**Servo motor, 110 mm frame, 1.2 kW**

**Who needs it and why**
- Small builders of routers, lathes and packaging machines need a brushless AC servo motor for feed axes. It must bolt into their present mounts and run on their present drives.

**Performance**
- 4 N m continuous at 3000 rpm, 12 N m peak, 3500 rpm maximum.
- Three-phase 220 V drive: 5 A continuous, 15 A peak.
- Incremental encoder: 2500 lines, index and commutation signals, 5 V differential.
- Unpowered detent torque at most 0.1 N m.
- No holding brake.

**Duty and environment**
- Continuous duty in 40 °C air, without a fan, bolted to an aluminium plate of 300 x 300 x 12 mm or larger.
- Dust and coolant jets: IP65 with both connectors mated or capped.
- Shaft end: 600 N radial at mid-length together with 180 N axial, either way. Bearing life 10,000 h at rated speed.
- All exposed metal bonded to the earth pin.

**Must mate with**
- Flange 110 mm square; pilot 95 h7, 5 high; four holes for M8 on a 130 circle.
- Shaft 19 h6, ending 55 mm from the mounting face; key 6 x 6 x 40, starting 2.5 from the tip; M6 thread, 22 deep, in the end.
- Cables with YD28 screw couplings: 4-pin power, 15-pin signal.

**Size and mass**
- At most 210 mm behind the mounting face.
- At most 110 mm from shaft axis to the top of a capped connector.
- At most 6.5 kg.

**Volume and cost**
- 20,000 a year on our own lines; dedicated tooling is written off over five years.
- Other torque ratings in this frame will follow, and should reuse most of the tooling.
- Direct cost at most USD 75, tooling included.

## Design

**Torque inside a 110 mm square**

The rating is 4 N m x 314 rad/s = 1.26 kW. The flange fixes the cross-section, so torque has to come from flux, copper and length. I allow the stator 100 mm outside, which leaves a thin housing inside the square.

Pole count comes first. With eight poles, a 59 mm stator bore, a 64 mm stack and 0.9 T in the gap, one pole carries about 0.84 mWb. Half of it returns through a yoke a little over 4 mm thick at the slot corners, at about 1.6 T. Four poles would double that flux. The yoke would have to grow by another 4 mm out of a slot 13.7 deep, and the copper would lose that room. Eight poles mean 200 Hz at rated speed, so the core is 0.5 mm M400-50A strip, bought with an insulating skin that can be welded through.

A distributed winding has to bridge a whole pole at each end, about 30 mm at mid-slot, and cross the other phases. With twelve slots and one coil per tooth, each end bridges a 7.2 mm tooth. The coil ends then stand only about 10 mm beyond the stack, and a needle can wind them in place. That suits both the length limit and the cost.

Each phase has four coils of 40 turns. At 1000 rpm the voltage is 4.44 x 66.7 Hz x 160 x 0.84 x 0.84 mWb = 33.4 V a phase, or 58 V between leads. At 3500 rpm that is 203 V, under the drive's 220. The torque constant is 0.96 N m/A, so 4 N m takes 4.2 A and 12 N m takes 12.5 A. The 1.0 mm wire gives about 0.60 ohm a phase, so 5 A costs 45 W cold and about 62 W hot.

Twelve slots and eight poles detent every 15 degrees. I split the magnets into two rows staggered by 7.5, so that the main detent of one row opposes the other's. The cost aim rules out a second rotor die. The ribs that part the magnets stand 3.75 degrees off the keyway, so one welded pack turned over gives the second row. The magnets are bought in two polarities, bonded on and wrapped in glass tape, which leaves 0.5 mm of running clearance.

**A thin housing that must hold its stator hot**

A die-cast housing would need draft: 1.2 degrees over 115 mm adds 2.4 mm to a wall that is 2.2 at its thinnest round the stator. It would also need a new tool for every motor length. I extrude 6063-T6 with the cooling grooves in the profile, saw it, and bore it from the rear. Other ratings need only another saw length. The corners are relieved: from each mounting hole's centre there are 10.5 mm to the housing, enough for an M8 head.

The stator is 0.15 mm oversize and drops into a housing heated to 220 °C. Cold, the mean hoop stress is 0.15/100 x 69 GPa = 104 MPa. At 90 °C aluminium has outgrown steel by about 0.08 mm, so the normal fit still grips. The loosest fits may let go, and a set screw in a notch keys the stack there. This fit stays open at both ends: I estimate that the tightest one brings the thinnest wall to its least yield, about 170 MPa. Before release the stack's ±0.05 mm must be narrowed. It also draws the shields' seats slightly oval, so the shields are pressed home, not dropped in.

**A shaft loaded from its front end**

The bearings' centres are 113 mm apart, and the radial load acts 42 mm ahead of the front one. That bearing carries 600 x 155/113 = 823 N. A wave washer preloads the rear bearing with about 90 N, so the front one sees up to 270 N axially. For a 6205 the equivalent load is 0.56 x 823 + 1.9 x 270 = 974 N. With 14 kN of rating the life is (14,000/974)³ million turns, or about 16,500 h at 3000 rpm.

The front bearing is the fixed one, so that heat does not move the shaft end. Between the bearings the housing outgrows the shaft by roughly 0.09 mm, and the 6203 slides in its seat to take it up.

Diameters climb from the tip: 19, seal track 22, bearing 25, rotor seat 30, then a 34 mm collar. Rings and packs go on from the front, the rings pressed and the packs warm. The shaft is C45, turned, then ground between centres. Its nominal bending stress is highest at the step from 19 to 22: 600 N x 20.5 mm / 673 mm³ = 18 MPa. Tripled for the sharp corner it is 55 MPa, far below C45's fatigue limit of about 250. Stiffness and standard seats set its size, not strength.

**An encoder that can be turned to the poles**

The encoder is bought, with its own bearings, and clamps to the shaft's tail. Bolting its body rigidly to the shield would make two sets of bearings fight over any runout. A flat stainless spring holds it against turning and yields sideways. Slots in the spring allow 4 degrees of trim each way. That trim needs access once the rotor is in, so the encoder cover is separate from the rear shield.

**Water, earth and slack wire**

Shields, cover and pedestal are A380 die castings. At 20,000 a year their tools pay, and they give ribs, hollows and screw posts that machining from solid would have to cut. An O-ring of 1.5 mm cord, squeezed by 0.3, seals each shield. Flat nitrile gaskets lie under the cover and the pedestal; those of the sockets come with their dust caps. Under the pedestal and sockets, bare lands stop the squeeze at 0.8 mm and carry the earth. Toothed washers bite through the cover's paint. A lip seal runs on the shaft.

The power socket stands on a pedestal because its leads need slack to be soldered. A grommet in the housing wall grips the three phase leads, so the slack stays coiled in the pedestal, away from the rotor. The earth lead ends at its own lug and screw.

**Building and opening it**

The stator is wound, varnished and shrunk into the housing. The front bearing goes into its shield under a screwed plate, then the rotor, circlip and lip seal go in. The housing passes over the rotor, and the rear shield closes it. Pedestal and power socket follow, then the encoder. Direct current locks the rotor while the encoder is trimmed. Its fifteen wires have a service loop, so the cover comes off before the plug is pulled.

**Against the brief**

- Continuous 4 N m: to be tested. I estimate 135 W of losses and a winding at about 117 °C on the smallest plate; the slot liners allow 130.
- Continuous current: not shown. It is about 4.5 A with the drag of iron, seal and bearings, but magnets at 90 °C give about 8% less flux, so it becomes 4.5/0.92 = 4.9 A against 5. That margin rests on estimates of gap flux and drag; both must be worked out before release, then measured. The current sets the stack's length: 60 mm would take 4.8/0.92 = 5.2 A. The extra 4 mm leave less voltage for peak torque at speed. Peak current: to be tested. If the iron does not saturate it is 12.5 A cold, and (12.5 + 0.3)/0.92 = 13.9 A with drag and hot magnets, against 15. A 60 mm stack would leave no margin there.
- Peak torque at speed: to be tested. The winding's inductance is high, and 12 N m at 3000 rpm asks for about 210 V of the 220.
- 3500 rpm: not shown. No load takes 203 V of the 220, but this scales with the same estimated flux, which must be known before the turns are fixed; under load to be tested.
- Encoder signals: met by the bought unit, 2500 lines with ABZ and UVW as 5 V pairs. No brake is fitted.
- Detent torque: to be tested.
- IP65: to be tested. The pedestal is 40 wide, so the housing's flat strip is 42: its gasket then bears on 3.5 mm along the two sides next to the grooves. A 38 mm strip would leave it only about 2.
- Earth bonding: to be tested on painted motors.
- Shaft loads and bearing fatigue life: met by calculation, 16,500 h against 10,000. The grease life of the sealed bearings when hot is still to be worked out from their maker's data.
- Mating sizes: met as drawn. Flange 110 square, pilot 95 h7 x 5, four 9 mm holes on 130; shaft 19 h6 x 55, key 6 x 6 x 40 at 2.5 from the tip, M6 x 22; YD28 sockets of 4 and 15 pins.
- Length behind the face: met, 189 mm against 210. Height over a capped socket: met, about 99 mm against 110. Mass: met, 5.7 kg against 6.5.
- Tooling for other ratings: met. The castings, the profile and both sheet dies carry over; shaft and lengths change.
- Cost: not costed. Parts, labour and tooling spread over 100,000 motors must be priced against USD 75 before release. The extruded housing, the single rotor die and the tooth-wound coils serve it.

design.py (build123d, millimetres) builds the pieces and their assembly, and ends with product, the parts list, where each made piece names the folder of its shop programs. Its other words: bodies: what moves as one, the first standing still; joins: how the copies of a body hold; joints: a tree, each at 0 in the pose drawn; cables: drawn only; order: each copy with the way it comes from, and how far; show: about six seconds of the product at work; stands: false if it is held, hung or bolted down; mounted: what a wall, door or bench holds; in_place: wound, tied or threaded where it sits; carries: the load of its use; yearly: how many are made in a year; spec: the ratings, loads, sizes and flows of such a product; drives: what moves each axis; tolerances: datums, sizes and fits that matter, by piece. Part 1 of 2:

FILE: design.py
"""AC servo motor 1.2 kW, 4 N m, 3000 rpm, 220 V, 12 slots, 8 poles, 2500-line encoder.

Pieces on the motor's axis are built with z pointing rearward and y toward the sockets.
A station is a distance behind the mounting face.
"""
from math import atan2, cos, degrees, hypot, pi, radians, sin, sqrt, tan

from build123d import *


# ---------------------------------------------------------------- outside
BODY_L = 189
FLANGE, FLANGE_T, FLANGE_R = 110, 12, 7
PILOT_D, PILOT_H = 95, 5
MOUNT_CIRCLE, MOUNT_HOLE = 130, 9
AXIS_HEIGHT = FLANGE / 2
TIE_CIRCLE, TIE_ANGLE = 112, 59  # the four M5 of each shield
TIE_HOLE, TIE_SINK_D, TIE_SINK, TIE_SCREW_L, TIE_THREAD, TIE_MOUTH = 5.5, 10, 5.5, 20, 16, 5.6
HOUSING_L, HOUSING_W, ARM_W = 115, 109, 71
TOP_GROOVES = [(21, 23.4), (25.1, 28.2), (29.9, 33)]  # from and to, beside the flat strip
FLANK_BAND, FLANK_GROOVES, FLANK_PITCH, FLANK_GROOVE_W = 9, 7, 4.2, 2.5
LEDGE_FIRST, LEDGE_GROOVES, LEDGE_PITCH, LEDGE_GROOVE_W = 42, 3, 3.6, 1.9
GROOVE_DEPTH, LEDGE_GROOVE_DEPTH, RIB_R = 2.5, 1.5, 0.5
SHIELD_T, SHIELD_ARM_W, SHIELD_R, SHIELD_BLEND = 12, 72, 2, 1.5
REAR_AT = FLANGE_T + HOUSING_L
LABEL_L, LABEL_W, LABEL_T, LABEL_R, LABEL_AT = 39, 30, 0.2, 2, 47.5

# ---------------------------------------------------------------- casting, fits and seals
STOCK, DRAFT, CORE_DRAFT = 0.5, 1.2, 2.5
SLIP, PRESS, LEAD_IN = 0.04, 0.02, 0.5
STATOR_SHRINK = 0.15  # on the diameter, in an H7 bore, fitted at 220 C
CORE_SHRINK = 0.035  # 30 H7/r6 in the rotor's two packs, fitted at 200 C: 0.007 at the least and 0.041 at the most
RING_SHRINK = 0.05  # on the diameter of the brass rings
SPIGOT_L, SPIGOT_WALL, SPIGOT_RAMP = 9, 2.7, 1  # the land beyond the O-ring centres each shield before its ring enters
FRONT_SEAT_D, REAR_SEAT_D = 99, 101
SPIGOT_PLAY, SPIGOT_LAND_AT = 0.02, 6  # H7/g6 on that land, which is gauged this far from the joint face
CORD, O_GROOVE_AT, O_GROOVE_W, O_GROOVE_DEPTH = 1.5, 1.2, 2.4, 1.2
GASKET_T, GASKET_GAP = 1, 0.8  # free and squeezed; gaskets and O-rings are drawn free, sunk into what squeezes them
SOCKET_LAND_D, EAR_LAND_D, LAND_PLAY = 5, 7.5, 0.2  # bare lands reach through the gaskets, stop their squeeze and carry the earth
SEAL_BORE, SEAL_D, SEAL_W, SEAL_AT = 22, 42, 7, -3.8  # DIN 3760 lip seal
HUB_FACE, HUB_D, HUB_FOOT_D, RECESS_D, RECESS_FLOOR = -4, 54, 58, 84, 0
WEB_T, WEB_HOLE, RIB_T, FRONT_RIBS, BOSS_WALL = 3.5, 38, 3.2, 6, 3.8
POCKET_DEPTH, POCKET_LAND, POCKET_IN, VOID_D = 9, 1, 51.3, 5.6  # hollows in the heavy lobes of both shields and of the housing
PIN_CORE_AT, PIN_CORE_D = 20.3, 3.6
ARC_CORE_R, ARC_CORE_W, ARC_CORE_DEPTH, ARC_CORE_SPANS = 51.5, 2.4, 7.5, [(16, 52), (68, 74)]

# ---------------------------------------------------------------- bearings
FRONT_BEARING, FRONT_BEARING_AT = (25, 52, 15), 7  # 6205, sealed, clearance C3, fixed in an M6 seat
REAR_BEARING, REAR_BEARING_AT = (17, 40, 12), 121.5  # 6203, sealed, floating
FLOAT_PLAY = 0.01  # the rear seat is H6, and opens as the shield warms
RING_SHARE, RING_GAP = 0.32, 0.3
SHOULDER_D, RELIEF = 46, 2.3
FRONT_BEARING_END = FRONT_BEARING_AT + FRONT_BEARING[2]
RING_PROUD = 0.25  # the retainer still squeezes the narrowest outer ring (14.88) in the deepest seat
FRONT_BOSS_END = FRONT_BEARING_END - RING_PROUD
RETAINER_D, RETAINER_T, RETAINER_CIRCLE, RETAINER_SCREWS, RETAINER_SCREW_L = 74, 2, 63, 3, 10
CLIP_T, CLIP_GROOVE_D, CLIP_GROOVE_W = 1.2, 23.9, 1.3  # DIN 471 circlip 25
WAVE_D, WAVE_BORE, WAVE_T, WAVE_GAP, WAVE_BITE, WAVES = 39.4, 33, 0.5, 2, 0.2, 3
REAR_FLOOR = REAR_BEARING_AT + REAR_BEARING[2] + WAVE_GAP - REAR_AT
REAR_BOSS_END, TAIL_HOLE = -SPIGOT_L, 16

# ---------------------------------------------------------------- stator
CORE_STEEL = "electrical steel M400-50A"  # EN 10106, bought annealed, with a weldable EC-5 insulating skin on both faces
SHEET_T, STACK_L, STACK_AT = 0.5, 64, 40
SHEETS = round(STACK_L / SHEET_T)
STACK_END = STACK_AT + STACK_L
STATOR_D, STATOR_BORE, SLOTS, TOOTH_W = 100, 59, 12, 7.2
SLOT_MOUTH, SLOT_TOP, SLOT_FLOOR, SLOT_R = 3, 31.5, 45.2, 1
HALF_PITCH = 180 / SLOTS
NOTCHES, NOTCH_W, NOTCH_DEPTH = 4, 4.2, 1.8  # three take the weld seams, the top one the set screw
STATOR_SCREW_AT, STATOR_SCREW_L = 55, 6
PLATE_T, SADDLE_H, SADDLE_R, INSULATOR_D, INSULATOR_BORE, LIP_H, RIM_H, RIM_T = 1.5, 4, 1, 96, 59.6, 8, 9.5, 1.6
PEG_CIRCLE, PEG_ANGLE, PEG_HOLE, PEG_PLAY, PEG_L = 93, 30, 2.5, 0.1, 3  # behind four teeth, they locate the end insulators
LINER_T, LINER_R, LINER_LIP_R, LINER_MOUTH = 0.25, 1.5, 0.6, 3.2
LINER_OUT = SADDLE_H - SADDLE_R  # beyond each end of the stack: 3 mm of creepage from coil to iron
LINER_L = STACK_L + 2 * LINER_OUT
WEDGE_W, WEDGE_T, WEDGE_H = 8.4, 1, 13
WEDGE_AT = SLOT_TOP + LINER_T
COIL_IN, COIL_OUT, NEEDLE_LANE, TURNS = 31.7, 43.5, 2.8, 40  # the winding needle is 2.2 thick

# ---------------------------------------------------------------- rotor
POLES, CORE_D, CORE_BORE, STAGGER = 8, 50, 30, 7.5
POLE_RIB_W, POLE_RIB_H = 1.5, 0.8
PACK_SHEETS = SHEETS // 2  # one welded pack under each row of magnets
CORE_KEY_L, CORE_KEYWAY_DEPTH, CORE_KEYWAY_PLAY, CORE_KEYWAY_R = 56, 2.8, 0.1, 0.25  # DIN 6885 keyway for a key 6 x 6
MAGNET_T, MAGNET_EDGE, MAGNET_L, BOND = 3.8, 1.3, 31.8, 0.05
WRAP_T = 0.2
BALANCE_D, BALANCE_T, BALANCE_CIRCLE, BALANCE_HOLES, BALANCE_HOLE = 57, 4, 44, 12, 4

# ---------------------------------------------------------------- shaft
SHAFT_D, SHAFT_OUT = 19, 55  # 19 h6 with a DIN 6885 keyway and M6 in its end
KEY_W, KEY_L, KEY_FROM_TIP, KEYWAY_DEPTH = 6, 40, 2.5, 3.5
TIP_TAP, TIP_THREAD, TIP_CHAMFER = 6, 22, 1
TRACK_AT, JOURNAL_AT = -7, 3.5
COLLAR_D, COLLAR_L, ABUTMENT_D = 34, 3, 22
NECK_D, TAIL_D, TAIL_L, TAIL_TAP, TAIL_THREAD = 14, 9, 19, 4, 11
FLAT_R, FLAT_L = 3.9, 9  # on the tail, in line with the core's key: it clocks the encoder to the magnets
CENTRE_LAND = 0.6  # of the 60 degree centre in each end, beyond its thread
UNDERCUT_W, UNDERCUT_DEPTH = 1.3, 0.3
COLLAR_AT = STACK_END + BALANCE_T
KEY_AT, CORE_KEY_AT = -SHAFT_OUT + KEY_FROM_TIP + KEY_L / 2, STACK_AT + STACK_L / 2

# ---------------------------------------------------------------- encoder
COVER_PILOT_D, COVER_PILOT_H, COVER_PILOT_WALL = 72, 3.5, 3
LEAF_AT = REAR_AT + SHIELD_T + COVER_PILOT_H
LEAF_T, LEAF_W, LEAF_BORE, LEAF_CIRCLE, LEAF_SWING, LEAF_SCREW_L = 0.3, 52, 18, 58, 4, 6
LEAF_ARM_W, LEAF_ARM_REACH, LEAF_R, LEAF_EAR, LEAF_PAD_D, LEAF_GAP = 0.8, 17, 0.8, (8, 10.4), 6.4, 2
ENCODER_D, ENCODER_L, ENCODER_CIRCLE, ENCODER_PAD, ENCODER_SCREW_L = 48, 20, 40, 0.5, 5
ENCODER_AT = LEAF_AT + LEAF_T + ENCODER_PAD
HUB_BORE_L, HUB_END, HUB_SCREW_L = 18, 3, 12
DISC_D, DISC_T, DISC_AT, BOARD_T = 38, 1, 15.5, 1.6
HEADER, HEADER_Y, PLUG, PLUG_PITCH = (18.4, 6.4, 5), 15.5, (16.4, 4.4, 7), 2
TAIL_END = ENCODER_AT + HUB_BORE_L  # the hub's floor is clamped on the end of the shaft
TAIL_AT = TAIL_END - TAIL_L

# ---------------------------------------------------------------- cover, pedestal and sockets
COVER_AT = REAR_AT + SHIELD_T + GASKET_GAP
COVER_L, COVER_D, COVER_END_T, COVER_R = BODY_L - COVER_AT, 77.4, 2.5, 2
FOOT_T, FOOT_REACH, FOOT_FIN_SIDE, FOOT_LUG_SIDE = 6.7, 40.8, 26, 28.3
COVER_SCREW, COVER_SCREW_L = (23.5, 36), 14
FIN_FIRST, FIN_PITCH, FINS, FIN_T, FIN_REACH, FIN_DRAFT = 8.4, 5.3, 4, 2.8, 40.5, 0.8
BOSS_W, BOSS_L, BOSS_TOP = 40.4, 40.4, 51.5
WELL_W, WELL_CORNER, WELL_FLOOR = 34, 11.2, 24  # the hollow under each socket
PEDESTAL_W, PEDESTAL_H, PEDESTAL_R, PEDESTAL_AT = 40, 20, 4, 106.5
EAR_AT, EAR_W, EAR_T, EAR_SCREW_L = 12, 10.6, 6, 12
LEAD_D, LEAD_PITCH, LEAD_HOLE, LEAD_HOLE_AT, GROMMET_GRIP, GROMMET_LIP = 2.2, 3.2, 12, 115, 5, 1.2
GROMMET_NOTCH_W, GROMMET_NOTCH_FLOOR = 14, -5.2  # in the rear spigot
EARTH_SCREW, EARTH_SCREW_L, LUG_T, LUG_REACH, LUG_BARREL_Z, LUG_TURN = (96.5, 7), 6, 0.8, 9.5, 1.9, -90
SOCKET_W, SOCKET_T, SOCKET_R, SOCKET_PITCH, SOCKET_SCREW_L = 38, 3.5, 3.5, 30, 10  # YD28 flange socket
SHELL_D, SHELL_NECK_D, SHELL_BORE, SHELL_H, SHELL_THREAD_L, SHELL_LEDGE = 32, 31, 27, 21.5, 10, 9
SLEEVE_D, SLEEVE_L, INSERT_D, INSERT_H, CUP_L, PIN_TIP = 25, 4, 21, 8, 3.5, 17
POWER_PIN_D, SIGNAL_PIN_D = 2.6, 1.1
POWER_PINS = [(1.6, -5), (-5.6, 0), (1.6, 5), (7.2, 0)]  # earth, U, V, W
SIGNAL_PINS = [(x, y) for x, ys in ((-7, (-2.3, 2.3)), (-3.8, (-5.2, 0, 5.2)), (0, (-7.6, -3.8, 0, 3.8, 7.6)),
                                    (3.8, (-5.2, 0, 5.2)), (7, (-2.3, 2.3))) for y in ys]
CAP_D, CAP_WALL, CAP_H, CAP_LID_D, CAP_GASKET_W = 35, 1.5, 14.5, 37.5, 39
STRAP_W, STRAP_T, STRAP_L, STRAP_KNEE = 8, 1, 27, 8  # long enough for the cap to seat on its socket
POWER_CAP_HANG, SIGNAL_CAP_HANG = (6, 68, 53, 0, 5), (8, 80, 62, 11, 2)  # the tether's straight root and slope, and the cap's droop, twist and sway
STRIP_Y = HOUSING_W / 2
PEDESTAL_Y = STRIP_Y + GASKET_GAP
POWER_SEAT = (PEDESTAL_AT, PEDESTAL_Y + PEDESTAL_H + GASKET_GAP)  # station and height of each socket's underside
SIGNAL_SEAT = (COVER_AT + BOSS_L / 2, BOSS_TOP + GASKET_GAP)

# ---------------------------------------------------------------- screws and holes
TAP_DRILL = {2.5: 2.05, 3: 2.5, 4: 3.3, 5: 4.2, 6: 5}
PITCH = {2.5: 0.45, 3: 0.5, 4: 0.7, 5: 0.8, 6: 1}
CLEARANCE = {2.5: 2.9, 3: 3.4, 4: 4.5}
PAN_HEAD = {2.5: (5, 2.1), 3: (5.6, 2.4), 4: (8, 3.1)}  # ISO 7045
CAP_HEAD = {4: (7, 3), 5: (8.5, 4)}  # ISO 4762: head, key
WASHER = (3.2, 7, 0.5)  # ISO 7089 M3: bore, outside, thickness
LOCK_BORE, LOCK_T, LOCK_TEETH = {3: 3.2, 4: 4.3}, {3: 0.4, 4: 0.5}, {3: 6, 4: 8}  # DIN 6797 A
RETAINER_THREAD, COVER_THREAD, LEAF_THREAD, SOCKET_THREAD = 10, 8, 6.5, 7  # tapped depths
UNDER_TAP, DRILL_POINT = 2.5, 140  # pitches drilled beyond a blind thread

UP, DOWN = (Align.CENTER, Align.CENTER, Align.MIN), (Align.CENTER, Align.CENTER, Align.MAX)


def polar(r, angle):
    return r * cos(radians(angle)), r * sin(radians(angle))


def turned(point, angle):
    (x, y), (c, s) = point, polar(1, angle)
    return x * c - y * s, x * s + y * c


def lean(height, angle=DRAFT):
    return height * tan(radians(angle))


QUARTERS = (0, 90, 180, 270)
MOUNT_HOLES = [polar(MOUNT_CIRCLE / 2, 45 + q) for q in QUARTERS]
TIE_HOLES = [polar(TIE_CIRCLE / 2, TIE_ANGLE + q) for q in QUARTERS]
VOIDS = [polar(TIE_CIRCLE / 2 - 0.8, 90 - TIE_ANGLE + q) for q in QUARTERS]
RETAINER_HOLES = [polar(RETAINER_CIRCLE / 2, 90 + k * 360 / RETAINER_SCREWS) for k in range(RETAINER_SCREWS)]
COVER_ANGLE = degrees(atan2(COVER_SCREW[1], COVER_SCREW[0]))
COVER_HOLES = [turned(COVER_SCREW, q) for q in QUARTERS]
LEAF_HOLES = [polar(LEAF_CIRCLE / 2, a) for a in (0, 180)]
ENCODER_HOLES = [polar(ENCODER_CIRCLE / 2, a) for a in (90, 270)]
SOCKET_HOLES = [turned((SOCKET_PITCH / 2, SOCKET_PITCH / 2), q) for q in QUARTERS]
EAR_HOLES = [(0, EAR_AT), (0, -EAR_AT)]
TOOTH_ANGLES = [90 + k * 2 * HALF_PITCH for k in range(SLOTS)]
SLOT_ANGLES = [a + HALF_PITCH for a in TOOTH_ANGLES]
PEGS = [polar(PEG_CIRCLE / 2, a) for a in (PEG_ANGLE, 180 - PEG_ANGLE, 180 + PEG_ANGLE, -PEG_ANGLE)]


# ================================================================ shared sketches and features
def outline(points, plane=Plane.XY):
    """A polygon; a third number in a point is the radius of that corner."""
    with BuildSketch() as shape:
        Polygon(*[p[:2] for p in points], align=None)
        for radius in {p[2] for p in points if len(p) > 2}:
            corners = [Vector(p[:2]) for p in points if p[2:] == (radius,)]
            fillet([v for v in shape.vertices() if any((Vector(v) - c).length < 1e-6 for c in corners)], radius)
    return plane * shape.sketch


def half_section(points):
    """(radius, z) points, to be revolved about z."""
    return outline(points, Plane.XZ)


def turned_away(path, radius):
    """The ring of metal that lies between a turned path and the given radius."""
    return half_section([*path, (radius, path[-1][1]), (radius, path[0][1])])


def drilled_depth(size, thread):
    return thread + UNDER_TAP * PITCH[size]


def tapped_hole(size, thread):
    """A blind tapped hole that runs from z = 0 down."""
    r, depth = TAP_DRILL[size] / 2, drilled_depth(size, thread)
    tip = depth + r / tan(radians(DRILL_POINT / 2))
    with BuildPart() as hole:
        revolve(half_section([(0, 0), (size / 2, 0), (size / 2, -thread), (r, -thread), (r, -depth), (0, -tip)]), Axis.Z)
    return hole.part


def cross_outline(across, arm):
    """A round body with four arms: the outline of the housing and the rear shield."""
    with BuildSketch() as shape:
        Rectangle(across, arm)
        Rectangle(arm, across)
        Circle(across / 2 - 0.1)
    return shape.sketch


def spigot_path(seat_d, face, way):
    """A shield's spigot from its end to the joint face; way is the side that it points to."""
    r, end = (seat_d - SPIGOT_PLAY) / 2, face + way * SPIGOT_L
    return [(r - LEAD_IN, end), (r, end - way * SPIGOT_RAMP), (r, face)]


def o_groove(seat_d, face, way):
    """The root radius of a spigot's O-ring groove, and its two flanks."""
    return seat_d / 2 - O_GROOVE_DEPTH, face + way * O_GROOVE_AT, face + way * (O_GROOVE_AT + O_GROOVE_W)


def lobe_pockets():
    """The cores of a shield's lobes: a large one where there is no screw, a small one beside each screw.
    They stay inside the floors of the housing's grooves, so that its end shuts them."""
    out, side = HOUSING_W / 2 - GROOVE_DEPTH - POCKET_LAND, ARM_W / 2 - LEDGE_GROOVE_DEPTH - POCKET_LAND
    with BuildSketch() as pockets:
        with PolarLocations(0, 4):
            add(outline([(out, 11, 1.3), (out, side, 1.3), (sqrt(POCKET_IN ** 2 - side ** 2) + 1, side, 1.3), polar(POCKET_IN, 27) + (30,)]))
        with Locations(*[turned((PIN_CORE_AT, out - PIN_CORE_D / 2), q) for q in QUARTERS]):
            Circle(PIN_CORE_D / 2)
    return pockets.sketch


def well_outline(grow=0.0):
    """The hollow under a socket: a square that leaves a post in each corner for the socket's screws."""
    a, c = WELL_W / 2 + grow, WELL_CORNER + grow
    quarter = [(a, c, 1.2 + grow), (c, c, 3 - grow), (c, a, 1.2 + grow)]
    return outline([(*turned(p[:2], q), p[2]) for q in QUARTERS for p in quarter])


# ================================================================ front shield
OUTSIDE = FLANGE  # a radius beyond every corner
FRONT_SPIGOT = spigot_path(FRONT_SEAT_D, FLANGE_T, 1)
FRONT_GROOVE = o_groove(FRONT_SEAT_D, FLANGE_T, 1)
PILOT_PATH = [((PILOT_D - PRESS) / 2 - LEAD_IN, -PILOT_H), ((PILOT_D - PRESS) / 2, LEAD_IN - PILOT_H), ((PILOT_D - PRESS) / 2, 0)]
SEAL_FLOOR = SEAL_AT + SEAL_W
SEAL_PATH = [(SEAL_D / 2 + LEAD_IN, HUB_FACE), (SEAL_D / 2, HUB_FACE + SPIGOT_RAMP), (SEAL_D / 2, SEAL_FLOOR)]
FRONT_BORE = [(FRONT_BEARING[1] / 2 + LEAD_IN, FRONT_BOSS_END), ((FRONT_BEARING[1] - PRESS) / 2, FRONT_BOSS_END - LEAD_IN),
              ((FRONT_BEARING[1] - PRESS) / 2, FRONT_BEARING_AT), (SHOULDER_D / 2, FRONT_BEARING_AT),
              (SHOULDER_D / 2, FRONT_BEARING_AT - RELIEF), (WEB_HOLE / 2, FRONT_BEARING_AT - RELIEF), (WEB_HOLE / 2, SEAL_FLOOR)]


def front_shield_casting():
    """The die casting, with stock on every face that is turned."""
    joint, floor = FLANGE_T + STOCK, RECESS_FLOOR + WEB_T
    bore, boss = FRONT_BEARING[1] / 2, FRONT_BEARING[1] / 2 + BOSS_WALL
    pilot, spigot, web = PILOT_D / 2 + STOCK, FRONT_SEAT_D / 2 + STOCK, WEB_HOLE / 2 - STOCK
    spigot_in, boss_end = FRONT_SEAT_D / 2 - SPIGOT_WALL, FRONT_BOSS_END + STOCK
    with BuildPart() as casting:
        with BuildSketch(Plane.XY.offset(joint)):
            RectangleRounded(FLANGE + 2 * lean(STOCK), FLANGE + 2 * lean(STOCK), FLANGE_R)
        extrude(amount=-(FLANGE_T + 2 * STOCK), taper=DRAFT)
        Cylinder(PILOT_D / 2 - 1, 4 * FLANGE_T, mode=Mode.SUBTRACT)
        revolve(half_section([
            (web, SEAL_FLOOR - STOCK), (SEAL_D / 2 - 0.5, SEAL_FLOOR - STOCK, 0.6), (SEAL_D / 2 - 0.2, HUB_FACE),
            (HUB_D / 2, HUB_FACE, 1), (HUB_FOOT_D / 2, RECESS_FLOOR, 1), (RECESS_D / 2 - 2, RECESS_FLOOR, 2),
            (RECESS_D / 2, -PILOT_H, 1), (pilot - 0.2, -PILOT_H), (pilot, -STOCK), (spigot, joint),
            (spigot - 0.2, joint + SPIGOT_L), (spigot_in, joint + SPIGOT_L), (spigot_in - 0.7, floor, 2),
            (boss + 0.5, floor, 1), (boss, boss_end), (bore - 0.3, boss_end), (bore - 0.8, FRONT_BEARING_AT + STOCK, 0.6),
            (SHOULDER_D / 2 - 0.4, FRONT_BEARING_AT + STOCK), (SHOULDER_D / 2 - STOCK, FRONT_BEARING_AT - RELIEF + STOCK, 0.6),
            (web + 0.2, FRONT_BEARING_AT - RELIEF + STOCK)]), Axis.Z)
        with BuildSketch(Plane.XY.offset(floor - 1)):  # ribs from the bearing boss to the spigot
            with PolarLocations((boss + spigot_in) / 2, FRONT_RIBS, 30):
                Rectangle(spigot_in - boss + 3, RIB_T)
        extrude(amount=FLANGE_T - floor, taper=CORE_DRAFT)
        with Locations(*[(x, y, floor - 1) for x, y in RETAINER_HOLES]):
            Cone(4.7, 4.1, boss_end - floor + 1, align=UP)
        with Locations(*[(x, y, -STOCK) for x, y in MOUNT_HOLES]):  # the solid corners are cored nearly to size; the drills only take off the draft
            Cone(MOUNT_HOLE / 2 - 0.05, MOUNT_HOLE / 2 - 0.4, FLANGE_T + 2 * STOCK, align=UP, mode=Mode.SUBTRACT)
        with Locations(*[(x, y, -STOCK) for x, y in TIE_HOLES]):
            Cone(TIE_SINK_D / 2 - 0.05, TIE_SINK_D / 2 - 0.35, TIE_SINK + STOCK / 2, align=UP, mode=Mode.SUBTRACT)
        with Locations(*[(x, y, joint) for x, y in TIE_HOLES]):
            Cone(TIE_HOLE / 2 - 0.05, TIE_HOLE / 2 - 0.35, FLANGE_T - TIE_SINK + 2 * STOCK, align=DOWN, mode=Mode.SUBTRACT)
        extrude(Pos(0, 0, joint) * lobe_pockets(), POCKET_DEPTH + STOCK, dir=(0, 0, -1), taper=3, mode=Mode.SUBTRACT)
        with BuildSketch(Plane.XY.offset(joint)):  # the cores run on round the spigot, as far as the housing's wall covers them
            with PolarLocations(0, 4):
                for start, end in ARC_CORE_SPANS:
                    SlotArc(Edge.make_circle(ARC_CORE_R, start_angle=start, end_angle=end), ARC_CORE_W)
        extrude(amount=-ARC_CORE_DEPTH, taper=3, mode=Mode.SUBTRACT)
    return casting.part


def make_front_shield():
    root, near, far = FRONT_GROOVE
    spigot_end, inside = FLANGE_T + SPIGOT_L, FRONT_SEAT_D / 2 - SPIGOT_WALL - 2
    with BuildPart() as shield:
        add(front_shield_casting())
        for cut in (turned_away(PILOT_PATH, OUTSIDE), turned_away(SEAL_PATH, 0), turned_away(FRONT_BORE, 0),
                    turned_away([(root, near), (root, far)], OUTSIDE),
                    turned_away([(0, FRONT_BOSS_END + 1), (0, FRONT_BOSS_END)], OUTSIDE),
                    turned_away([(inside, spigot_end + 1), (inside, spigot_end), *FRONT_SPIGOT], OUTSIDE)):
            revolve(cut, Axis.Z, mode=Mode.SUBTRACT)
        with Locations(*MOUNT_HOLES):
            Hole(MOUNT_HOLE / 2)
        with Locations(*[Pos(x, y) * Rot(180, 0, 0) for x, y in TIE_HOLES]):
            CounterBoreHole(TIE_HOLE / 2, TIE_SINK_D / 2, TIE_SINK)
        with Locations(*[(x, y, FRONT_BOSS_END) for x, y in RETAINER_HOLES]):
            add(tapped_hole(4, RETAINER_THREAD), mode=Mode.SUBTRACT)
    return shield.part


# ================================================================ housing
RAW_BORE = 97
STATOR_STOP, REAR_SEAT_AT = STACK_AT - FLANGE_T, HOUSING_L - SPIGOT_L - 0.5
HOUSING_BORE = [(REAR_SEAT_D / 2 + LEAD_IN, HOUSING_L), (REAR_SEAT_D / 2, HOUSING_L - SPIGOT_RAMP), (REAR_SEAT_D / 2, REAR_SEAT_AT),
                (STATOR_D / 2, REAR_SEAT_AT - SPIGOT_RAMP), (STATOR_D / 2, STATOR_STOP), (FRONT_SEAT_D / 2, STATOR_STOP),
                (FRONT_SEAT_D / 2, SPIGOT_RAMP), (FRONT_SEAT_D / 2 + LEAD_IN, 0)]
STRIP_HOLES = [*[(PEDESTAL_AT + w, x) for w, x in EAR_HOLES], EARTH_SCREW, (STATOR_SCREW_AT, 0)]  # M4, at (station, x)


def housing_profile():
    """The extruded section; its underside repeats its top"""
    half, arm = HOUSING_W / 2, ARM_W / 2
    with BuildSketch() as profile:
        add(cross_outline(HOUSING_W, ARM_W))
        Rectangle(HOUSING_W, HOUSING_W, align=Align.MIN, mode=Mode.INTERSECT)
        for start, end in TOP_GROOVES:
            with Locations(((start + end) / 2, half)):
                Rectangle(end - start, 2 * GROOVE_DEPTH, mode=Mode.SUBTRACT)
        with Locations(*[(half, (FLANK_BAND + FLANK_GROOVE_W) / 2 + k * FLANK_PITCH) for k in range(FLANK_GROOVES)]):
            Rectangle(2 * GROOVE_DEPTH, FLANK_GROOVE_W, mode=Mode.SUBTRACT)
        with Locations(*[(LEDGE_FIRST + LEDGE_GROOVE_W / 2 + k * LEDGE_PITCH, arm) for k in range(LEDGE_GROOVES)]):
            Rectangle(LEDGE_GROOVE_W, 2 * LEDGE_GROOVE_DEPTH, mode=Mode.SUBTRACT)
        fillet([v for v in profile.vertices() if min(v.X, v.Y) > 1 and max(v.X, v.Y) > LEDGE_FIRST - 0.1], RIB_R)
        mirror(about=Plane.YZ)
        mirror(about=Plane.XZ)
        Circle(RAW_BORE / 2, mode=Mode.SUBTRACT)
        with Locations(*VOIDS):
            Circle(VOID_D / 2, mode=Mode.SUBTRACT)
    return profile.sketch


def make_housing():
    with BuildPart() as housing:
        extrude(housing_profile(), HOUSING_L, dir=(0, 0, 1))
        revolve(turned_away(HOUSING_BORE, 0), Axis.Z, mode=Mode.SUBTRACT)
        with Locations(*[Pos(x, y, z) * Rot(turn, 0, 0) for x, y in TIE_HOLES for z, turn in ((0, 180), (HOUSING_L, 0))]):
            add(tapped_hole(5, TIE_THREAD), mode=Mode.SUBTRACT)
            Cone(0, TIE_MOUTH / 2, TIE_MOUTH / 2, align=DOWN, mode=Mode.SUBTRACT)
        for size, places in {4: STRIP_HOLES, LEAD_HOLE: [(LEAD_HOLE_AT, 0)]}.items():
            with Locations(*[Pos(x, STRIP_Y, station - FLANGE_T) * Rot(-90, 0, 0) for station, x in places]):
                Hole(size / 2, 10)
    return housing.part


# ================================================================ rear shield
REAR_SPIGOT = spigot_path(REAR_SEAT_D, 0, -1)
REAR_GROOVE = o_groove(REAR_SEAT_D, 0, -1)
REAR_BORE = [(REAR_BEARING[1] / 2 + LEAD_IN, REAR_BOSS_END), ((REAR_BEARING[1] + FLOAT_PLAY) / 2, REAR_BOSS_END + LEAD_IN),
             ((REAR_BEARING[1] + FLOAT_PLAY) / 2, REAR_FLOOR), (TAIL_HOLE / 2, REAR_FLOOR), (TAIL_HOLE / 2, SHIELD_T)]
LEAF_FACE = SHIELD_T + COVER_PILOT_H
COVER_PILOT_PATH = [(COVER_PILOT_D / 2 - LEAD_IN, LEAF_FACE), ((COVER_PILOT_D - SLIP) / 2, LEAF_FACE - LEAD_IN), ((COVER_PILOT_D - SLIP) / 2, SHIELD_T)]


def rear_shield_casting():
    """The die casting, with stock on every face that is turned."""
    bore, boss, boss_end = REAR_BEARING[1] / 2, REAR_BEARING[1] / 2 + BOSS_WALL, REAR_BOSS_END - STOCK
    spigot, spigot_in, floor = REAR_SEAT_D / 2 + STOCK, REAR_SEAT_D / 2 - SPIGOT_WALL, SHIELD_T - WEB_T
    pilot, pilot_in, back = COVER_PILOT_D / 2 + STOCK, COVER_PILOT_D / 2 - COVER_PILOT_WALL, SHIELD_T + STOCK
    with BuildPart() as casting:
        with BuildSketch(Plane.XY.offset(-STOCK)) as rim:
            add(cross_outline(FLANGE, SHIELD_ARM_W))
            fillet(rim.vertices(), SHIELD_R)
        extrude(amount=SHIELD_T + 2 * STOCK, taper=DRAFT)
        fillet(casting.edges().group_by(Axis.Z)[-1], SHIELD_BLEND)
        Cylinder(spigot - 2, 4 * SHIELD_T, mode=Mode.SUBTRACT)
        revolve(half_section([
            (TAIL_HOLE / 2 - 0.7, SHIELD_T), (TAIL_HOLE / 2 - 0.4, REAR_FLOOR - STOCK), (bore - 0.8, REAR_FLOOR - STOCK, 0.6),
            (bore - 0.25, boss_end), (boss, boss_end), (boss + 0.8, floor, 2), (spigot_in - 0.7, floor, 2),
            (spigot_in, -SPIGOT_L - STOCK), (spigot - 0.2, -SPIGOT_L - STOCK), (spigot, -STOCK), (spigot, back), (pilot, back),
            (pilot - 0.2, LEAF_FACE + STOCK), (pilot_in + 0.3, LEAF_FACE + STOCK), (pilot_in, SHIELD_T, 1)]), Axis.Z)
        with BuildSketch(Plane.XY.offset(floor + 1)):  # ribs from the bearing boss to the cover screws' bosses
            with PolarLocations((boss + spigot_in) / 2, 4, COVER_ANGLE):
                Rectangle(spigot_in - boss + 3, RIB_T)
        extrude(amount=-floor, taper=CORE_DRAFT)
        with BuildSketch(Plane.XY.offset(floor + 1)):  # bosses for the cover's screws, joined to the spigot
            with PolarLocations(hypot(*COVER_SCREW) + 1, 4, COVER_ANGLE):
                RectangleRounded(9.4, 7.4, 3)
        extrude(amount=-(floor + 1), taper=CORE_DRAFT)
        with BuildSketch(Plane.XY.offset(floor + 1)):  # pads under the spring's bosses
            with PolarLocations(LEAF_CIRCLE / 2 - 2, 2):
                RectangleRounded(12, 8, 3)
        extrude(amount=-(floor - 2), taper=CORE_DRAFT)
        with Locations(*[(x, y, SHIELD_T - 1) for x, y in LEAF_HOLES]):
            Cone(4.8, 4.5, COVER_PILOT_H + STOCK + 1, align=UP)
        with Locations(*[(x, y, back) for x, y in TIE_HOLES]):
            Cone(TIE_SINK_D / 2 - 0.75, TIE_SINK_D / 2 - 0.4, TIE_SINK, align=DOWN, mode=Mode.SUBTRACT)
        with Locations(*[(x, y, -STOCK) for x, y in TIE_HOLES]):
            Cone(TIE_HOLE / 2 - 0.7, TIE_HOLE / 2 - 0.3, SHIELD_T - TIE_SINK + 2 * STOCK, align=UP, mode=Mode.SUBTRACT)
        extrude(Pos(0, 0, -STOCK) * lobe_pockets(), POCKET_DEPTH + STOCK, dir=(0, 0, 1), taper=3, mode=Mode.SUBTRACT)
        notch = [(GROMMET_NOTCH_W / 2 + LEAD_IN, boss_end), (GROMMET_NOTCH_W / 2, GROMMET_NOTCH_FLOOR, 1)]
        extrude(outline([(-x, *rest) for x, *rest in notch] + notch[::-1], Plane.XZ.offset(-spigot)), 2 * SPIGOT_WALL, both=True, mode=Mode.SUBTRACT)
    return casting.part


def make_rear_shield():
    root, near, far = REAR_GROOVE
    inside = REAR_SEAT_D / 2 - SPIGOT_WALL - 2
    with BuildPart() as shield:
        add(rear_shield_casting())
        for cut in (turned_away(REAR_BORE, 0), turned_away([(root, near), (root, far)], OUTSIDE),
                    turned_away([(0, REAR_BOSS_END - 1), (0, REAR_BOSS_END)], OUTSIDE),
                    turned_away([(inside, -SPIGOT_L - 1), (inside, -SPIGOT_L), *REAR_SPIGOT], OUTSIDE),
                    turned_away([(0, LEAF_FACE + 1), (0, LEAF_FACE), *COVER_PILOT_PATH], OUTSIDE)):
            revolve(cut, Axis.Z, mode=Mode.SUBTRACT)
        with Locations(*[(x, y, SHIELD_T) for x, y in TIE_HOLES]):
            CounterBoreHole(TIE_HOLE / 2, TIE_SINK_D / 2, TIE_SINK)
        with Locations(*[(x, y, SHIELD_T) for x, y in COVER_HOLES]):
            add(tapped_hole(3, COVER_THREAD), mode=Mode.SUBTRACT)
        with Locations(*[(x, y, LEAF_FACE) for x, y in LEAF_HOLES]):
            add(tapped_hole(3, LEAF_THREAD), mode=Mode.SUBTRACT)
    return shield.part


# ================================================================ encoder cover and pedestal
COVER_SEAT_L = COVER_PILOT_H
COVER_BORE = [(COVER_PILOT_D / 2 + LEAD_IN, 0), (COVER_PILOT_D / 2, LEAD_IN), (COVER_PILOT_D / 2, COVER_SEAT_L)]
BOSS_PLANE = Plane((0, BOSS_TOP, BOSS_L / 2), x_dir=(0, 0, 1), z_dir=(0, 1, 0))
BOSS_STOCK = 0.3 + lean(BOSS_L + STOCK, FIN_DRAFT)


def cast_land(d):
    """A land on the face z = 0, with its stock."""
    with BuildPart() as land:
        Cone(d / 2 + STOCK, d / 2 + STOCK / 2, GASKET_GAP + STOCK, align=UP)
    return land.part


def foot_outline(grow=0.0):
    """The cover's foot: four arms, each with the lug for a screw at one corner."""
    with BuildSketch() as foot:
        with PolarLocations(0, 4):
            with Locations(((FOOT_LUG_SIDE - FOOT_FIN_SIDE) / 2, FOOT_REACH / 2)):
                RectangleRounded(FOOT_LUG_SIDE + FOOT_FIN_SIDE + 2 * grow, FOOT_REACH + 2 * grow, 1.5)
    return foot.sketch


def cover_hollow():
    """The inside of the cup, as the die's core forms it."""
    r, end = COVER_PILOT_D / 2 - 0.4, COVER_L - COVER_END_T
    with BuildPart() as hollow:
        revolve(half_section([(0, -STOCK), (r, -STOCK), (r - lean(end, 1.5), end, COVER_R), (0, end)]), Axis.Z)
    return hollow.part


def cover_well():
    """The hollow of the socket's boss, as the die's slide forms it."""
    with BuildPart() as well:
        extrude(BOSS_PLANE.offset(2 * BOSS_STOCK) * well_outline(), BOSS_TOP - WELL_FLOOR, dir=(0, -1, 0), taper=1.8)
    return well.part


def encoder_cover_casting():
    """The die casting, with stock on its mouth and on the socket's seat."""
    fins = [side * (FIN_FIRST + k * FIN_PITCH) for side in (-1, 1) for k in range(FINS - (side > 0))]
    with BuildPart() as casting:
        revolve(half_section([(0, -STOCK), (COVER_D / 2, -STOCK), (COVER_D / 2 - lean(COVER_L), COVER_L, COVER_R), (0, COVER_L)]), Axis.Z)
        extrude(Pos(0, 0, -STOCK) * foot_outline(), FOOT_T + STOCK, dir=(0, 0, 1), taper=2)
        with BuildSketch(Plane.XY.offset(FOOT_T - 1)):  # fins; those underneath repeat the sides
            for quarter in QUARTERS:
                row = fins if quarter else [min(fins)]
                with Locations(*[Rot(0, 0, quarter) * Pos(x, FIN_REACH) for x in row]):
                    Rectangle(FIN_T, 14, align=(Align.CENTER, Align.MAX))
        extrude(amount=BOSS_L - FOOT_T + 1, taper=FIN_DRAFT)
        with BuildSketch(Plane.XY.offset(-STOCK)):
            with Locations((0, BOSS_TOP + BOSS_STOCK)):
                Rectangle(BOSS_W, BOSS_TOP - WELL_FLOOR, align=(Align.CENTER, Align.MAX))
        extrude(amount=BOSS_L + STOCK, taper=FIN_DRAFT)
        with Locations(*[BOSS_PLANE.location * Pos(x, y) for x, y in SOCKET_HOLES]):
            add(cast_land(SOCKET_LAND_D))
        add(cover_hollow(), mode=Mode.SUBTRACT)
        add(cover_well(), mode=Mode.SUBTRACT)
    return casting.part


def make_encoder_cover():
    with BuildPart() as cover:
        add(encoder_cover_casting())
        split(bisect_by=Plane.XY, keep=Keep.TOP)
        split(bisect_by=BOSS_PLANE, keep=Keep.BOTTOM)
        revolve(turned_away(COVER_BORE, 0), Axis.Z, mode=Mode.SUBTRACT)
        with Locations(*COVER_HOLES):
            Cylinder(CLEARANCE[3] / 2, FOOT_T, align=UP, mode=Mode.SUBTRACT)
        with Locations(*[BOSS_PLANE.location * Pos(x, y, GASKET_GAP) for x, y in SOCKET_HOLES]):
            Cylinder(SOCKET_LAND_D / 2, GASKET_GAP, align=DOWN)
            add(tapped_hole(3, SOCKET_THREAD), mode=Mode.SUBTRACT)
    return cover.part


def pedestal_casting():
    """The die casting, standing on z = 0 with x along the motor, with stock on both faces."""
    height = PEDESTAL_H + 2 * STOCK
    with BuildPart() as casting:
        with BuildSketch(Plane.XY.offset(-STOCK)):
            RectangleRounded(PEDESTAL_W, PEDESTAL_W, PEDESTAL_R)
        extrude(amount=height, taper=DRAFT)
        extrude(Pos(0, 0, PEDESTAL_H + STOCK) * well_outline(), height, dir=(0, 0, -1), taper=2.2, mode=Mode.SUBTRACT)
        for side in (1, -1):  # the ears for its own screws
            for z, draft in ((-STOCK, 0), (EAR_T, lean(EAR_T + STOCK, CORE_DRAFT))):
                with BuildSketch(Plane.XY.offset(z)):
                    with Locations((0, side * (EAR_AT + 1))):
                        RectangleRounded(EAR_W - 2 * draft, EAR_W + 2 - 2 * draft, 3 - draft)
            loft(ruled=True)
        with Locations(*[Pos(x, y) * Rot(180, 0, 0) for x, y in EAR_HOLES]):
            add(cast_land(EAR_LAND_D))
        with Locations(*[(x, y, PEDESTAL_H) for x, y in SOCKET_HOLES]):
            add(cast_land(SOCKET_LAND_D))
    return casting.part


def make_pedestal():
    with BuildPart() as pedestal:
        add(pedestal_casting())
        Box(OUTSIDE, OUTSIDE, PEDESTAL_H, align=UP, mode=Mode.INTERSECT)
        with Locations(*[(x, y, -GASKET_GAP) for x, y in EAR_HOLES]):
            Cylinder(EAR_LAND_D / 2, GASKET_GAP, align=UP)
            Cylinder(CLEARANCE[4] / 2, GASKET_GAP + EAR_T, align=UP, mode=Mode.SUBTRACT)
        with Locations(*[(x, y, PEDESTAL_H + GASKET_GAP) for x, y in SOCKET_HOLES]):
            Cylinder(SOCKET_LAND_D / 2, GASKET_GAP, align=DOWN)
            add(tapped_hole(3, SOCKET_THREAD), mode=Mode.SUBTRACT)
    return pedestal.part


# ================================================================ shaft and rotor
TRACK_D, FRONT_JOURNAL_D, CORE_SEAT_D, REAR_JOURNAL_D = SEAL_BORE, FRONT_BEARING[0] + 0.01, CORE_BORE + CORE_SHRINK, REAR_BEARING[0] + 0.01
BALANCE_BORE, KEYWAY_W = CORE_SEAT_D - RING_SHRINK, KEY_W - PRESS  # both keyways are 6 P9
REAR_JOURNAL_END = REAR_BEARING_AT + REAR_BEARING[2] + 1
# diameter, from, to, chamfer at the free end, ground: from the tip to the collar, and from the tail to the collar
FRONT_STEPS = [(SHAFT_D - 0.01, -SHAFT_OUT, TRACK_AT, TIP_CHAMFER, True), (TRACK_D, TRACK_AT, JOURNAL_AT, LEAD_IN, True),
               (FRONT_JOURNAL_D, JOURNAL_AT, FRONT_BEARING_END, LEAD_IN, True), (CORE_SEAT_D, FRONT_BEARING_END, COLLAR_AT, LEAD_IN, True)]
REAR_STEPS = [(TAIL_D - PRESS, TAIL_END, TAIL_AT, LEAD_IN, True), (NECK_D, TAIL_AT, REAR_JOURNAL_END, LEAD_IN, False),
              (REAR_JOURNAL_D, REAR_JOURNAL_END, REAR_BEARING_AT, LEAD_IN, True), (ABUTMENT_D, REAR_BEARING_AT, COLLAR_AT + COLLAR_L, LEAD_IN, False),
              (COLLAR_D, COLLAR_AT + COLLAR_L, COLLAR_AT, LEAD_IN, False)]
# root diameter and front flank of the circlip's groove and of the undercuts at the shoulders
SHAFT_GROOVES = [(CLIP_GROOVE_D, FRONT_BEARING_AT - CLIP_GROOVE_W),
                 *[(d - 2 * UNDERCUT_DEPTH, end - UNDERCUT_W) for d, _, end, _, _ in FRONT_STEPS[2:]],
                 *[(d - 2 * UNDERCUT_DEPTH, end) for d, _, end, _, ground in REAR_STEPS if ground]]
# middle, length and floor radius of the two keyways
KEYWAYS = [(KEY_AT, KEY_L, SHAFT_D / 2 - KEYWAY_DEPTH), (CORE_KEY_AT, CORE_KEY_L, CORE_BORE / 2 - KEYWAY_DEPTH)]


def stepped_path(steps):
    """(radius, z) along the steps of one end of the shaft."""
    path = []
    for d, start, end, chamfer_size, _ in steps:
        path += [(d / 2 - chamfer_size, start), (d / 2, start + chamfer_size * (1 if end > start else -1)), (d / 2, end)]
    return path


def centre_cone(size):
    """Radius and depth of the 60 degree centre in the mouth of a thread; the shaft is ground between the two."""
    radius = size / 2 + CENTRE_LAND
    return radius, radius / tan(radians(30))


def make_shaft():
    with BuildPart() as shaft:
        revolve(half_section([(0, -SHAFT_OUT), *stepped_path(FRONT_STEPS), *stepped_path(REAR_STEPS)[::-1], (0, TAIL_END)]), Axis.Z)
        for root, z in SHAFT_GROOVES:
            revolve(turned_away([(root / 2, z), (root / 2, z + UNDERCUT_W)], COLLAR_D), Axis.Z, mode=Mode.SUBTRACT)
        for end, size, thread in ((Pos(0, 0, -SHAFT_OUT) * Rot(180, 0, 0), TIP_TAP, TIP_THREAD), (Pos(0, 0, TAIL_END), TAIL_TAP, TAIL_THREAD)):
            with Locations(end):
                add(tapped_hole(size, thread), mode=Mode.SUBTRACT)
                Cone(0, *centre_cone(size), align=DOWN, mode=Mode.SUBTRACT)
        with Locations((0, -FLAT_R, TAIL_END)):
            Box(TAIL_D, TAIL_D, FLAT_L, align=(Align.CENTER, Align.MAX, Align.MAX), mode=Mode.SUBTRACT)
        for middle, length, floor in KEYWAYS:
            with BuildSketch(Plane.XZ.offset(floor)):
                with Locations((0, middle)):
                    SlotOverall(length, KEYWAY_W, rotation=90)
            extrude(amount=KEY_W, mode=Mode.SUBTRACT)
    return shaft.part


def rotor_sheet_outline(bore=CORE_BORE):
    """The ribs stand half the stagger off the keyway, so that a pack that is turned over gives the second row."""
    with BuildSketch() as sheet:
        Circle(CORE_D / 2)
        with PolarLocations(CORE_D / 2, POLES, STAGGER / 2):
            RectangleRounded(2 * POLE_RIB_H, POLE_RIB_W, 0.3)
        Circle(bore / 2, mode=Mode.SUBTRACT)
        with Locations((0, -CORE_BORE / 2)):
            RectangleRounded(KEY_W + CORE_KEYWAY_PLAY, 2 * CORE_KEYWAY_DEPTH, CORE_KEYWAY_R, mode=Mode.SUBTRACT)
    return sheet.sketch

def make_rotor_lamination():
    with BuildPart() as sheet:
        extrude(rotor_sheet_outline(), SHEET_T, dir=(0, 0, 1))
    return sheet.part


def make_balance_ring():
    with BuildPart() as ring:
        Cylinder(BALANCE_D / 2, BALANCE_T, align=UP)
        Hole(BALANCE_BORE / 2)
        chamfer(ring.edges().filter_by(GeomType.CIRCLE), LEAD_IN)
        with PolarLocations(BALANCE_CIRCLE / 2, BALANCE_HOLES):  # they take the balancing putty
            Hole(BALANCE_HOLE / 2)
    return ring.part


MAGNET_SIDE, CROWN = POLE_RIB_W / 2 + BOND, CORE_D / 2 + MAGNET_T
MAGNET_FOOT, MAGNET_CORNER = (turned((sqrt(r * r - MAGNET_SIDE ** 2), -MAGNET_SIDE), 180 / POLES)
                              for r in (CORE_D / 2 + BOND, CORE_D / 2 + BOND + MAGNET_EDGE))
CROWN_R = ((CROWN - MAGNET_CORNER[0]) ** 2 + MAGNET_CORNER[1] ** 2) / (2 * (CROWN - MAGNET_CORNER[0]))


def make_magnet():
    """A crowned arc, with its middle on +x. Half of them are bought with north on the crown, half with south."""
    (foot_x, foot_y), (corner_x, corner_y) = MAGNET_FOOT, MAGNET_CORNER
    with BuildPart() as magnet:
        with BuildSketch():
            with BuildLine():
                ThreePointArc((foot_x, foot_y), (CORE_D / 2 + BOND, 0), (foot_x, -foot_y))
                ThreePointArc((corner_x, corner_y), (CROWN, 0), (corner_x, -corner_y))
                for side in (1, -1):
                    Line((foot_x, side * foot_y), (corner_x, side * corner_y))
            make_face()
        extrude(amount=MAGNET_L, dir=(0, 0, 1))
    return magnet.part


def make_ring(bore, outside, width):
    with BuildPart() as ring:
        Cylinder(outside / 2, width, align=UP)
        Hole(bore / 2)
    return ring.part


def make_magnet_wrap():
    """A band that lies on the crowns of one row and runs straight between them."""
    def taut(radius):
        corner = CROWN - CROWN_R + radius / cos(pi / POLES)
        return outline([(*polar(corner, k * 360 / POLES), radius) for k in range(POLES)])

    with BuildPart() as wrap:
        extrude(taut(CROWN_R + WRAP_T), MAGNET_L, dir=(0, 0, 1))
        extrude(taut(CROWN_R), MAGNET_L, dir=(0, 0, 1), mode=Mode.SUBTRACT)
    return wrap.part


# ================================================================ stator
def slot_half_width(radius, inset=0.0):
    """From a slot's middle to the flank of its tooth."""
    return radius * tan(radians(HALF_PITCH)) - (TOOTH_W / 2 + inset) / cos(radians(HALF_PITCH))


def slot_outline():
    """One slot on +x, open to the bore."""
    side = [(STATOR_BORE / 2 - 1, SLOT_MOUTH / 2), (SLOT_TOP, SLOT_MOUTH / 2), (SLOT_TOP, slot_half_width(SLOT_TOP), 0.4),
            (SLOT_FLOOR, slot_half_width(SLOT_FLOOR), SLOT_R)]
    return outline([(x, -y, *r) for x, y, *r in side] + side[::-1])


def stator_sheet_outline():
    with BuildSketch() as sheet:
        Circle((STATOR_D + STATOR_SHRINK) / 2)
        Circle(STATOR_BORE / 2, mode=Mode.SUBTRACT)
        with PolarLocations(0, SLOTS, SLOT_ANGLES[0]):
            add(slot_outline(), mode=Mode.SUBTRACT)
        with PolarLocations(STATOR_D / 2, NOTCHES):
            Rectangle(2 * NOTCH_DEPTH, NOTCH_W, mode=Mode.SUBTRACT)
        with Locations(*PEGS):
            Circle(PEG_HOLE / 2, mode=Mode.SUBTRACT)
    return sheet.sketch


def make_stator_lamination():
    with BuildPart() as sheet:
        extrude(stator_sheet_outline(), SHEET_T, dir=(0, 0, 1))
    return sheet.part


def make_end_insulator():
    """A plate with the stator's slots, a hollow saddle and a lip on each tooth, a rim behind the coils, and pegs that enter the stack."""
    bore, lip, rim = INSULATOR_BORE / 2, SLOT_TOP - 0.2, INSULATOR_D / 2
    with BuildPart() as insulator:
        revolve(half_section([(bore, 0), (rim, 0), (rim - 0.15, RIM_H), (rim - RIM_T + 0.15, RIM_H), (rim - RIM_T, PLATE_T, 0.5),
                              (lip, PLATE_T), (lip - 0.12, LIP_H), (bore + 0.15, LIP_H)]), Axis.Z)
        with BuildSketch():
            with PolarLocations(0, SLOTS, SLOT_ANGLES[0]):
                add(slot_outline())
        extrude(amount=PLATE_T, mode=Mode.SUBTRACT)
        with BuildSketch(Plane.XY.offset(PLATE_T)):
            with PolarLocations(SLOT_TOP - 1, SLOTS, SLOT_ANGLES[0]):
                Rectangle(4, SLOT_MOUTH)
        extrude(amount=LIP_H, taper=-1, mode=Mode.SUBTRACT)
        with BuildPart(mode=Mode.PRIVATE) as saddle:
            with Locations(((lip + SLOT_FLOOR) / 2 - 0.5, 0, 0)):
                Box(SLOT_FLOOR - lip, TOOTH_W, SADDLE_H, align=UP)
            fillet(saddle.edges().filter_by(Axis.X).group_by(Axis.Z)[-1], SADDLE_R)
        with PolarLocations(0, SLOTS, TOOTH_ANGLES[0]):
            add(saddle.part)
        with BuildSketch():
            with PolarLocations((lip + SLOT_FLOOR) / 2 - 0.5, SLOTS, TOOTH_ANGLES[0]):
                RectangleRounded(SLOT_FLOOR - lip - 2 * PLATE_T, TOOTH_W - 2 * PLATE_T, 0.8)
        extrude(amount=SADDLE_H - PLATE_T, taper=1, mode=Mode.SUBTRACT)
        with Locations(*PEGS):
            Cone(PEG_HOLE / 2 - 0.3, (PEG_HOLE - PEG_PLAY) / 2, PEG_L, align=DOWN)
    return insulator.part


def make_slot_liner():
    """A trough of film in the slot on +x. Its lips turn in under the wedge, so that no bare iron faces a coil."""
    def side(inset):
        top, floor = SLOT_TOP + inset, SLOT_FLOOR - inset
        half = [(top, LINER_MOUTH / 2), (top, slot_half_width(top, inset), LINER_LIP_R - inset), (floor, slot_half_width(floor, inset), LINER_R - inset)]
        return [(x, -y, *r) for x, y, *r in half] + half[::-1]

    with BuildPart() as liner:
        extrude(outline(side(0) + side(LINER_T)[::-1]), LINER_L, dir=(0, 0, 1))
    return liner.part


def wedge_profile():
    """A tee: its head lies on the liner's lips, and its web stands in the needle's lane and parts the two phases of the slot."""
    half = [(0, WEDGE_W / 2, 0.3), (WEDGE_T, WEDGE_W / 2), (WEDGE_T, WEDGE_T / 2, 0.5), (WEDGE_H, WEDGE_T / 2, 0.3)]
    return outline([(x, -y, *r) for x, y, *r in half] + half[::-1])


def make_slot_wedge():
    with BuildPart() as wedge:
        extrude(wedge_profile(), LINER_L, dir=(0, 0, 1))
    return wedge.part


def coil_build(radius):
    """The thickness of a coil, which grows as the slot widens and leaves the needle its lane."""
    return radius * tan(radians(HALF_PITCH)) - NEEDLE_LANE / 2 / cos(radians(HALF_PITCH)) - TOOTH_W / 2 - LINER_T


def make_coil():
    """The turns on the tooth on +x, about the middle of the stack, as one solid"""
    width, length = TOOTH_W + 2 * LINER_T, STACK_L + 2 * SADDLE_H
    with BuildPart() as coil:
        for radius in (COIL_IN, COIL_OUT):
            with BuildSketch(Plane.YZ.offset(radius)):
                RectangleRounded(width + 2 * coil_build(radius), length + 2 * coil_build(radius), SADDLE_R + coil_build(radius))
        loft(ruled=True)
        with BuildSketch(Plane.YZ):
            RectangleRounded(width, length, SADDLE_R)
        extrude(amount=STATOR_D, mode=Mode.SUBTRACT)
        with Locations(*[Rot(0, 0, a) * Pos(WEDGE_AT + WEDGE_T, 0, 0) for a in (-HALF_PITCH, HALF_PITCH)]):  # where the wedges bear
            Box(4, 2 * WEDGE_W, 2 * length, align=(Align.MAX, Align.CENTER, Align.CENTER), mode=Mode.SUBTRACT)
    return coil.part


# ================================================================ flat pieces
def make_bearing_retainer():
    with BuildPart() as plate:
        Cylinder(RETAINER_D / 2, RETAINER_T, align=UP)
        Hole(SHOULDER_D / 2)
        with Locations(*RETAINER_HOLES):
            Hole(CLEARANCE[4] / 2)
    return plate.part


def make_encoder_spring():
    """A coupling that is stiff only in turning. Its middle hangs on two ears by four slender arms along y, and carries
    the encoder's two pads on four along x. Curved slots in the ears let the encoder be trimmed to the rotor's poles."""
    ear_in = (LEAF_CIRCLE - LEAF_EAR[0]) / 2
    with BuildPart() as spring:
        with BuildSketch() as blank:
            RectangleRounded(LEAF_W + LEAF_ARM_W, ENCODER_CIRCLE + LEAF_ARM_W, 3)
            for turn, arm, inside in ((0, LEAF_W / 2, ear_in), (90, ENCODER_CIRCLE / 2, (ENCODER_CIRCLE - LEAF_PAD_D) / 2)):
                near, far = inside - LEAF_GAP, arm - LEAF_ARM_W / 2
                with PolarLocations((near + far) / 2, 2, turn):
                    RectangleRounded(far - near, 2 * LEAF_ARM_REACH, LEAF_R, mode=Mode.SUBTRACT)
            corners = [Vector(v) for v in blank.vertices()]
            with Locations(*ENCODER_HOLES):
                Circle(LEAF_PAD_D / 2)
            with Locations(*LEAF_HOLES):
                Rectangle(*LEAF_EAR)
            roots = [v for v in blank.vertices() if all((Vector(v) - c).length > 1e-6 for c in corners)]
            fillet(roots, LEAF_ARM_W / 3)
            Circle(LEAF_BORE / 2, mode=Mode.SUBTRACT)
            with Locations(*ENCODER_HOLES):
                Circle(CLEARANCE[2.5] / 2, mode=Mode.SUBTRACT)
            with PolarLocations(0, 2):
                SlotArc(Edge.make_circle(LEAF_CIRCLE / 2, start_angle=-LEAF_SWING, end_angle=LEAF_SWING), 3.2, mode=Mode.SUBTRACT)
        extrude(amount=LEAF_T)
    return spring.part


def make_cover_gasket():
    with BuildPart() as gasket:
        extrude(foot_outline(), GASKET_T, dir=(0, 0, 1))
        Hole(COVER_PILOT_D / 2 + 0.3)
        with Locations(*COVER_HOLES):
            Hole(CLEARANCE[3] / 2)
    return gasket.part


def make_pedestal_gasket():
    with BuildPart() as gasket:
        with BuildSketch():
            RectangleRounded(PEDESTAL_W, PEDESTAL_W, PEDESTAL_R)
            add(well_outline(-0.5), mode=Mode.SUBTRACT)
            with PolarLocations(EAR_AT + 2, 2, 90):  # forks that locate it on the pedestal's lands
                RectangleRounded(7, EAR_LAND_D + 7, 1)
            with Locations(*EAR_HOLES):
                Circle((EAR_LAND_D + LAND_PLAY) / 2, mode=Mode.SUBTRACT)
        extrude(amount=GASKET_T)
    return gasket.part


def make_rating_plate():
    with BuildPart() as plate:
        with BuildSketch():
            RectangleRounded(LABEL_L, LABEL_W, LABEL_R)
        extrude(amount=LABEL_T)
    return plate.part


# ================================================================ bought parts
def raceway(bore, outside, width, play):
    """The inner ring's rim with its track; balls, cage and seals are drawn as one ridge of the outer ring"""
    rim = (bore + RING_SHARE * (outside - bore)) / 2
    gap = RING_GAP * bool(play)
    return [(rim + gap, 0), (rim + gap, 0.3 * width + play), (rim - 1 + play, 0.3 * width + play), (rim - 1 + play, 0.7 * width - play),
            (rim + gap, 0.7 * width - play), (rim + gap, width)]


def make_inner_ring(bore, outside, width):
    with BuildPart() as ring:
        revolve(half_section([(bore / 2, 0), *raceway(bore, outside, width, 0), (bore / 2, width)]), Axis.Z)
    return ring.part


def make_outer_ring(bore, outside, width):
    r, edge = outside / 2, 0.3
    with BuildPart() as ring:
        revolve(half_section([*raceway(bore, outside, width, SLIP), (r - edge, width), (r, width - edge), (r, edge), (r - edge, 0)]), Axis.Z)
    return ring.part


def make_circlip():
    with BuildPart() as clip:
        with BuildSketch():
            with Locations((0, -0.7)):
                Circle(CLIP_GROOVE_D / 2 + 2.3)
            with Locations((0, CLIP_GROOVE_D / 2 + 1.8)):
                RectangleRounded(9.5, 4.6, 1.8)
                Rectangle(1.5, 8, mode=Mode.SUBTRACT)
                with GridLocations(5.4, 0, 2, 1):
                    Circle(1, mode=Mode.SUBTRACT)
            Circle(CLIP_GROOVE_D / 2, mode=Mode.SUBTRACT)
        extrude(amount=CLIP_T)
    return clip.part


def make_wave_washer():
    """As fitted, and drawn a little into the outer ring, which it preloads with about 90 N."""
    rise, steps = WAVE_GAP + WAVE_BITE - WAVE_T, 12
    with BuildPart() as washer:
        with BuildPart(mode=Mode.PRIVATE) as wave:
            for k in range(steps + 1):
                with BuildSketch(Plane.XZ.rotated((0, 0, k * 360 / WAVES / steps))):
                    with Locations((WAVE_BORE / 2, rise * (1 - cos(2 * pi * k / steps)) / 2)):
                        Rectangle((WAVE_D - WAVE_BORE) / 2, WAVE_T, align=Align.MIN)
            loft()
        with PolarLocations(0, WAVES):
            add(wave.part)
    return washer.part
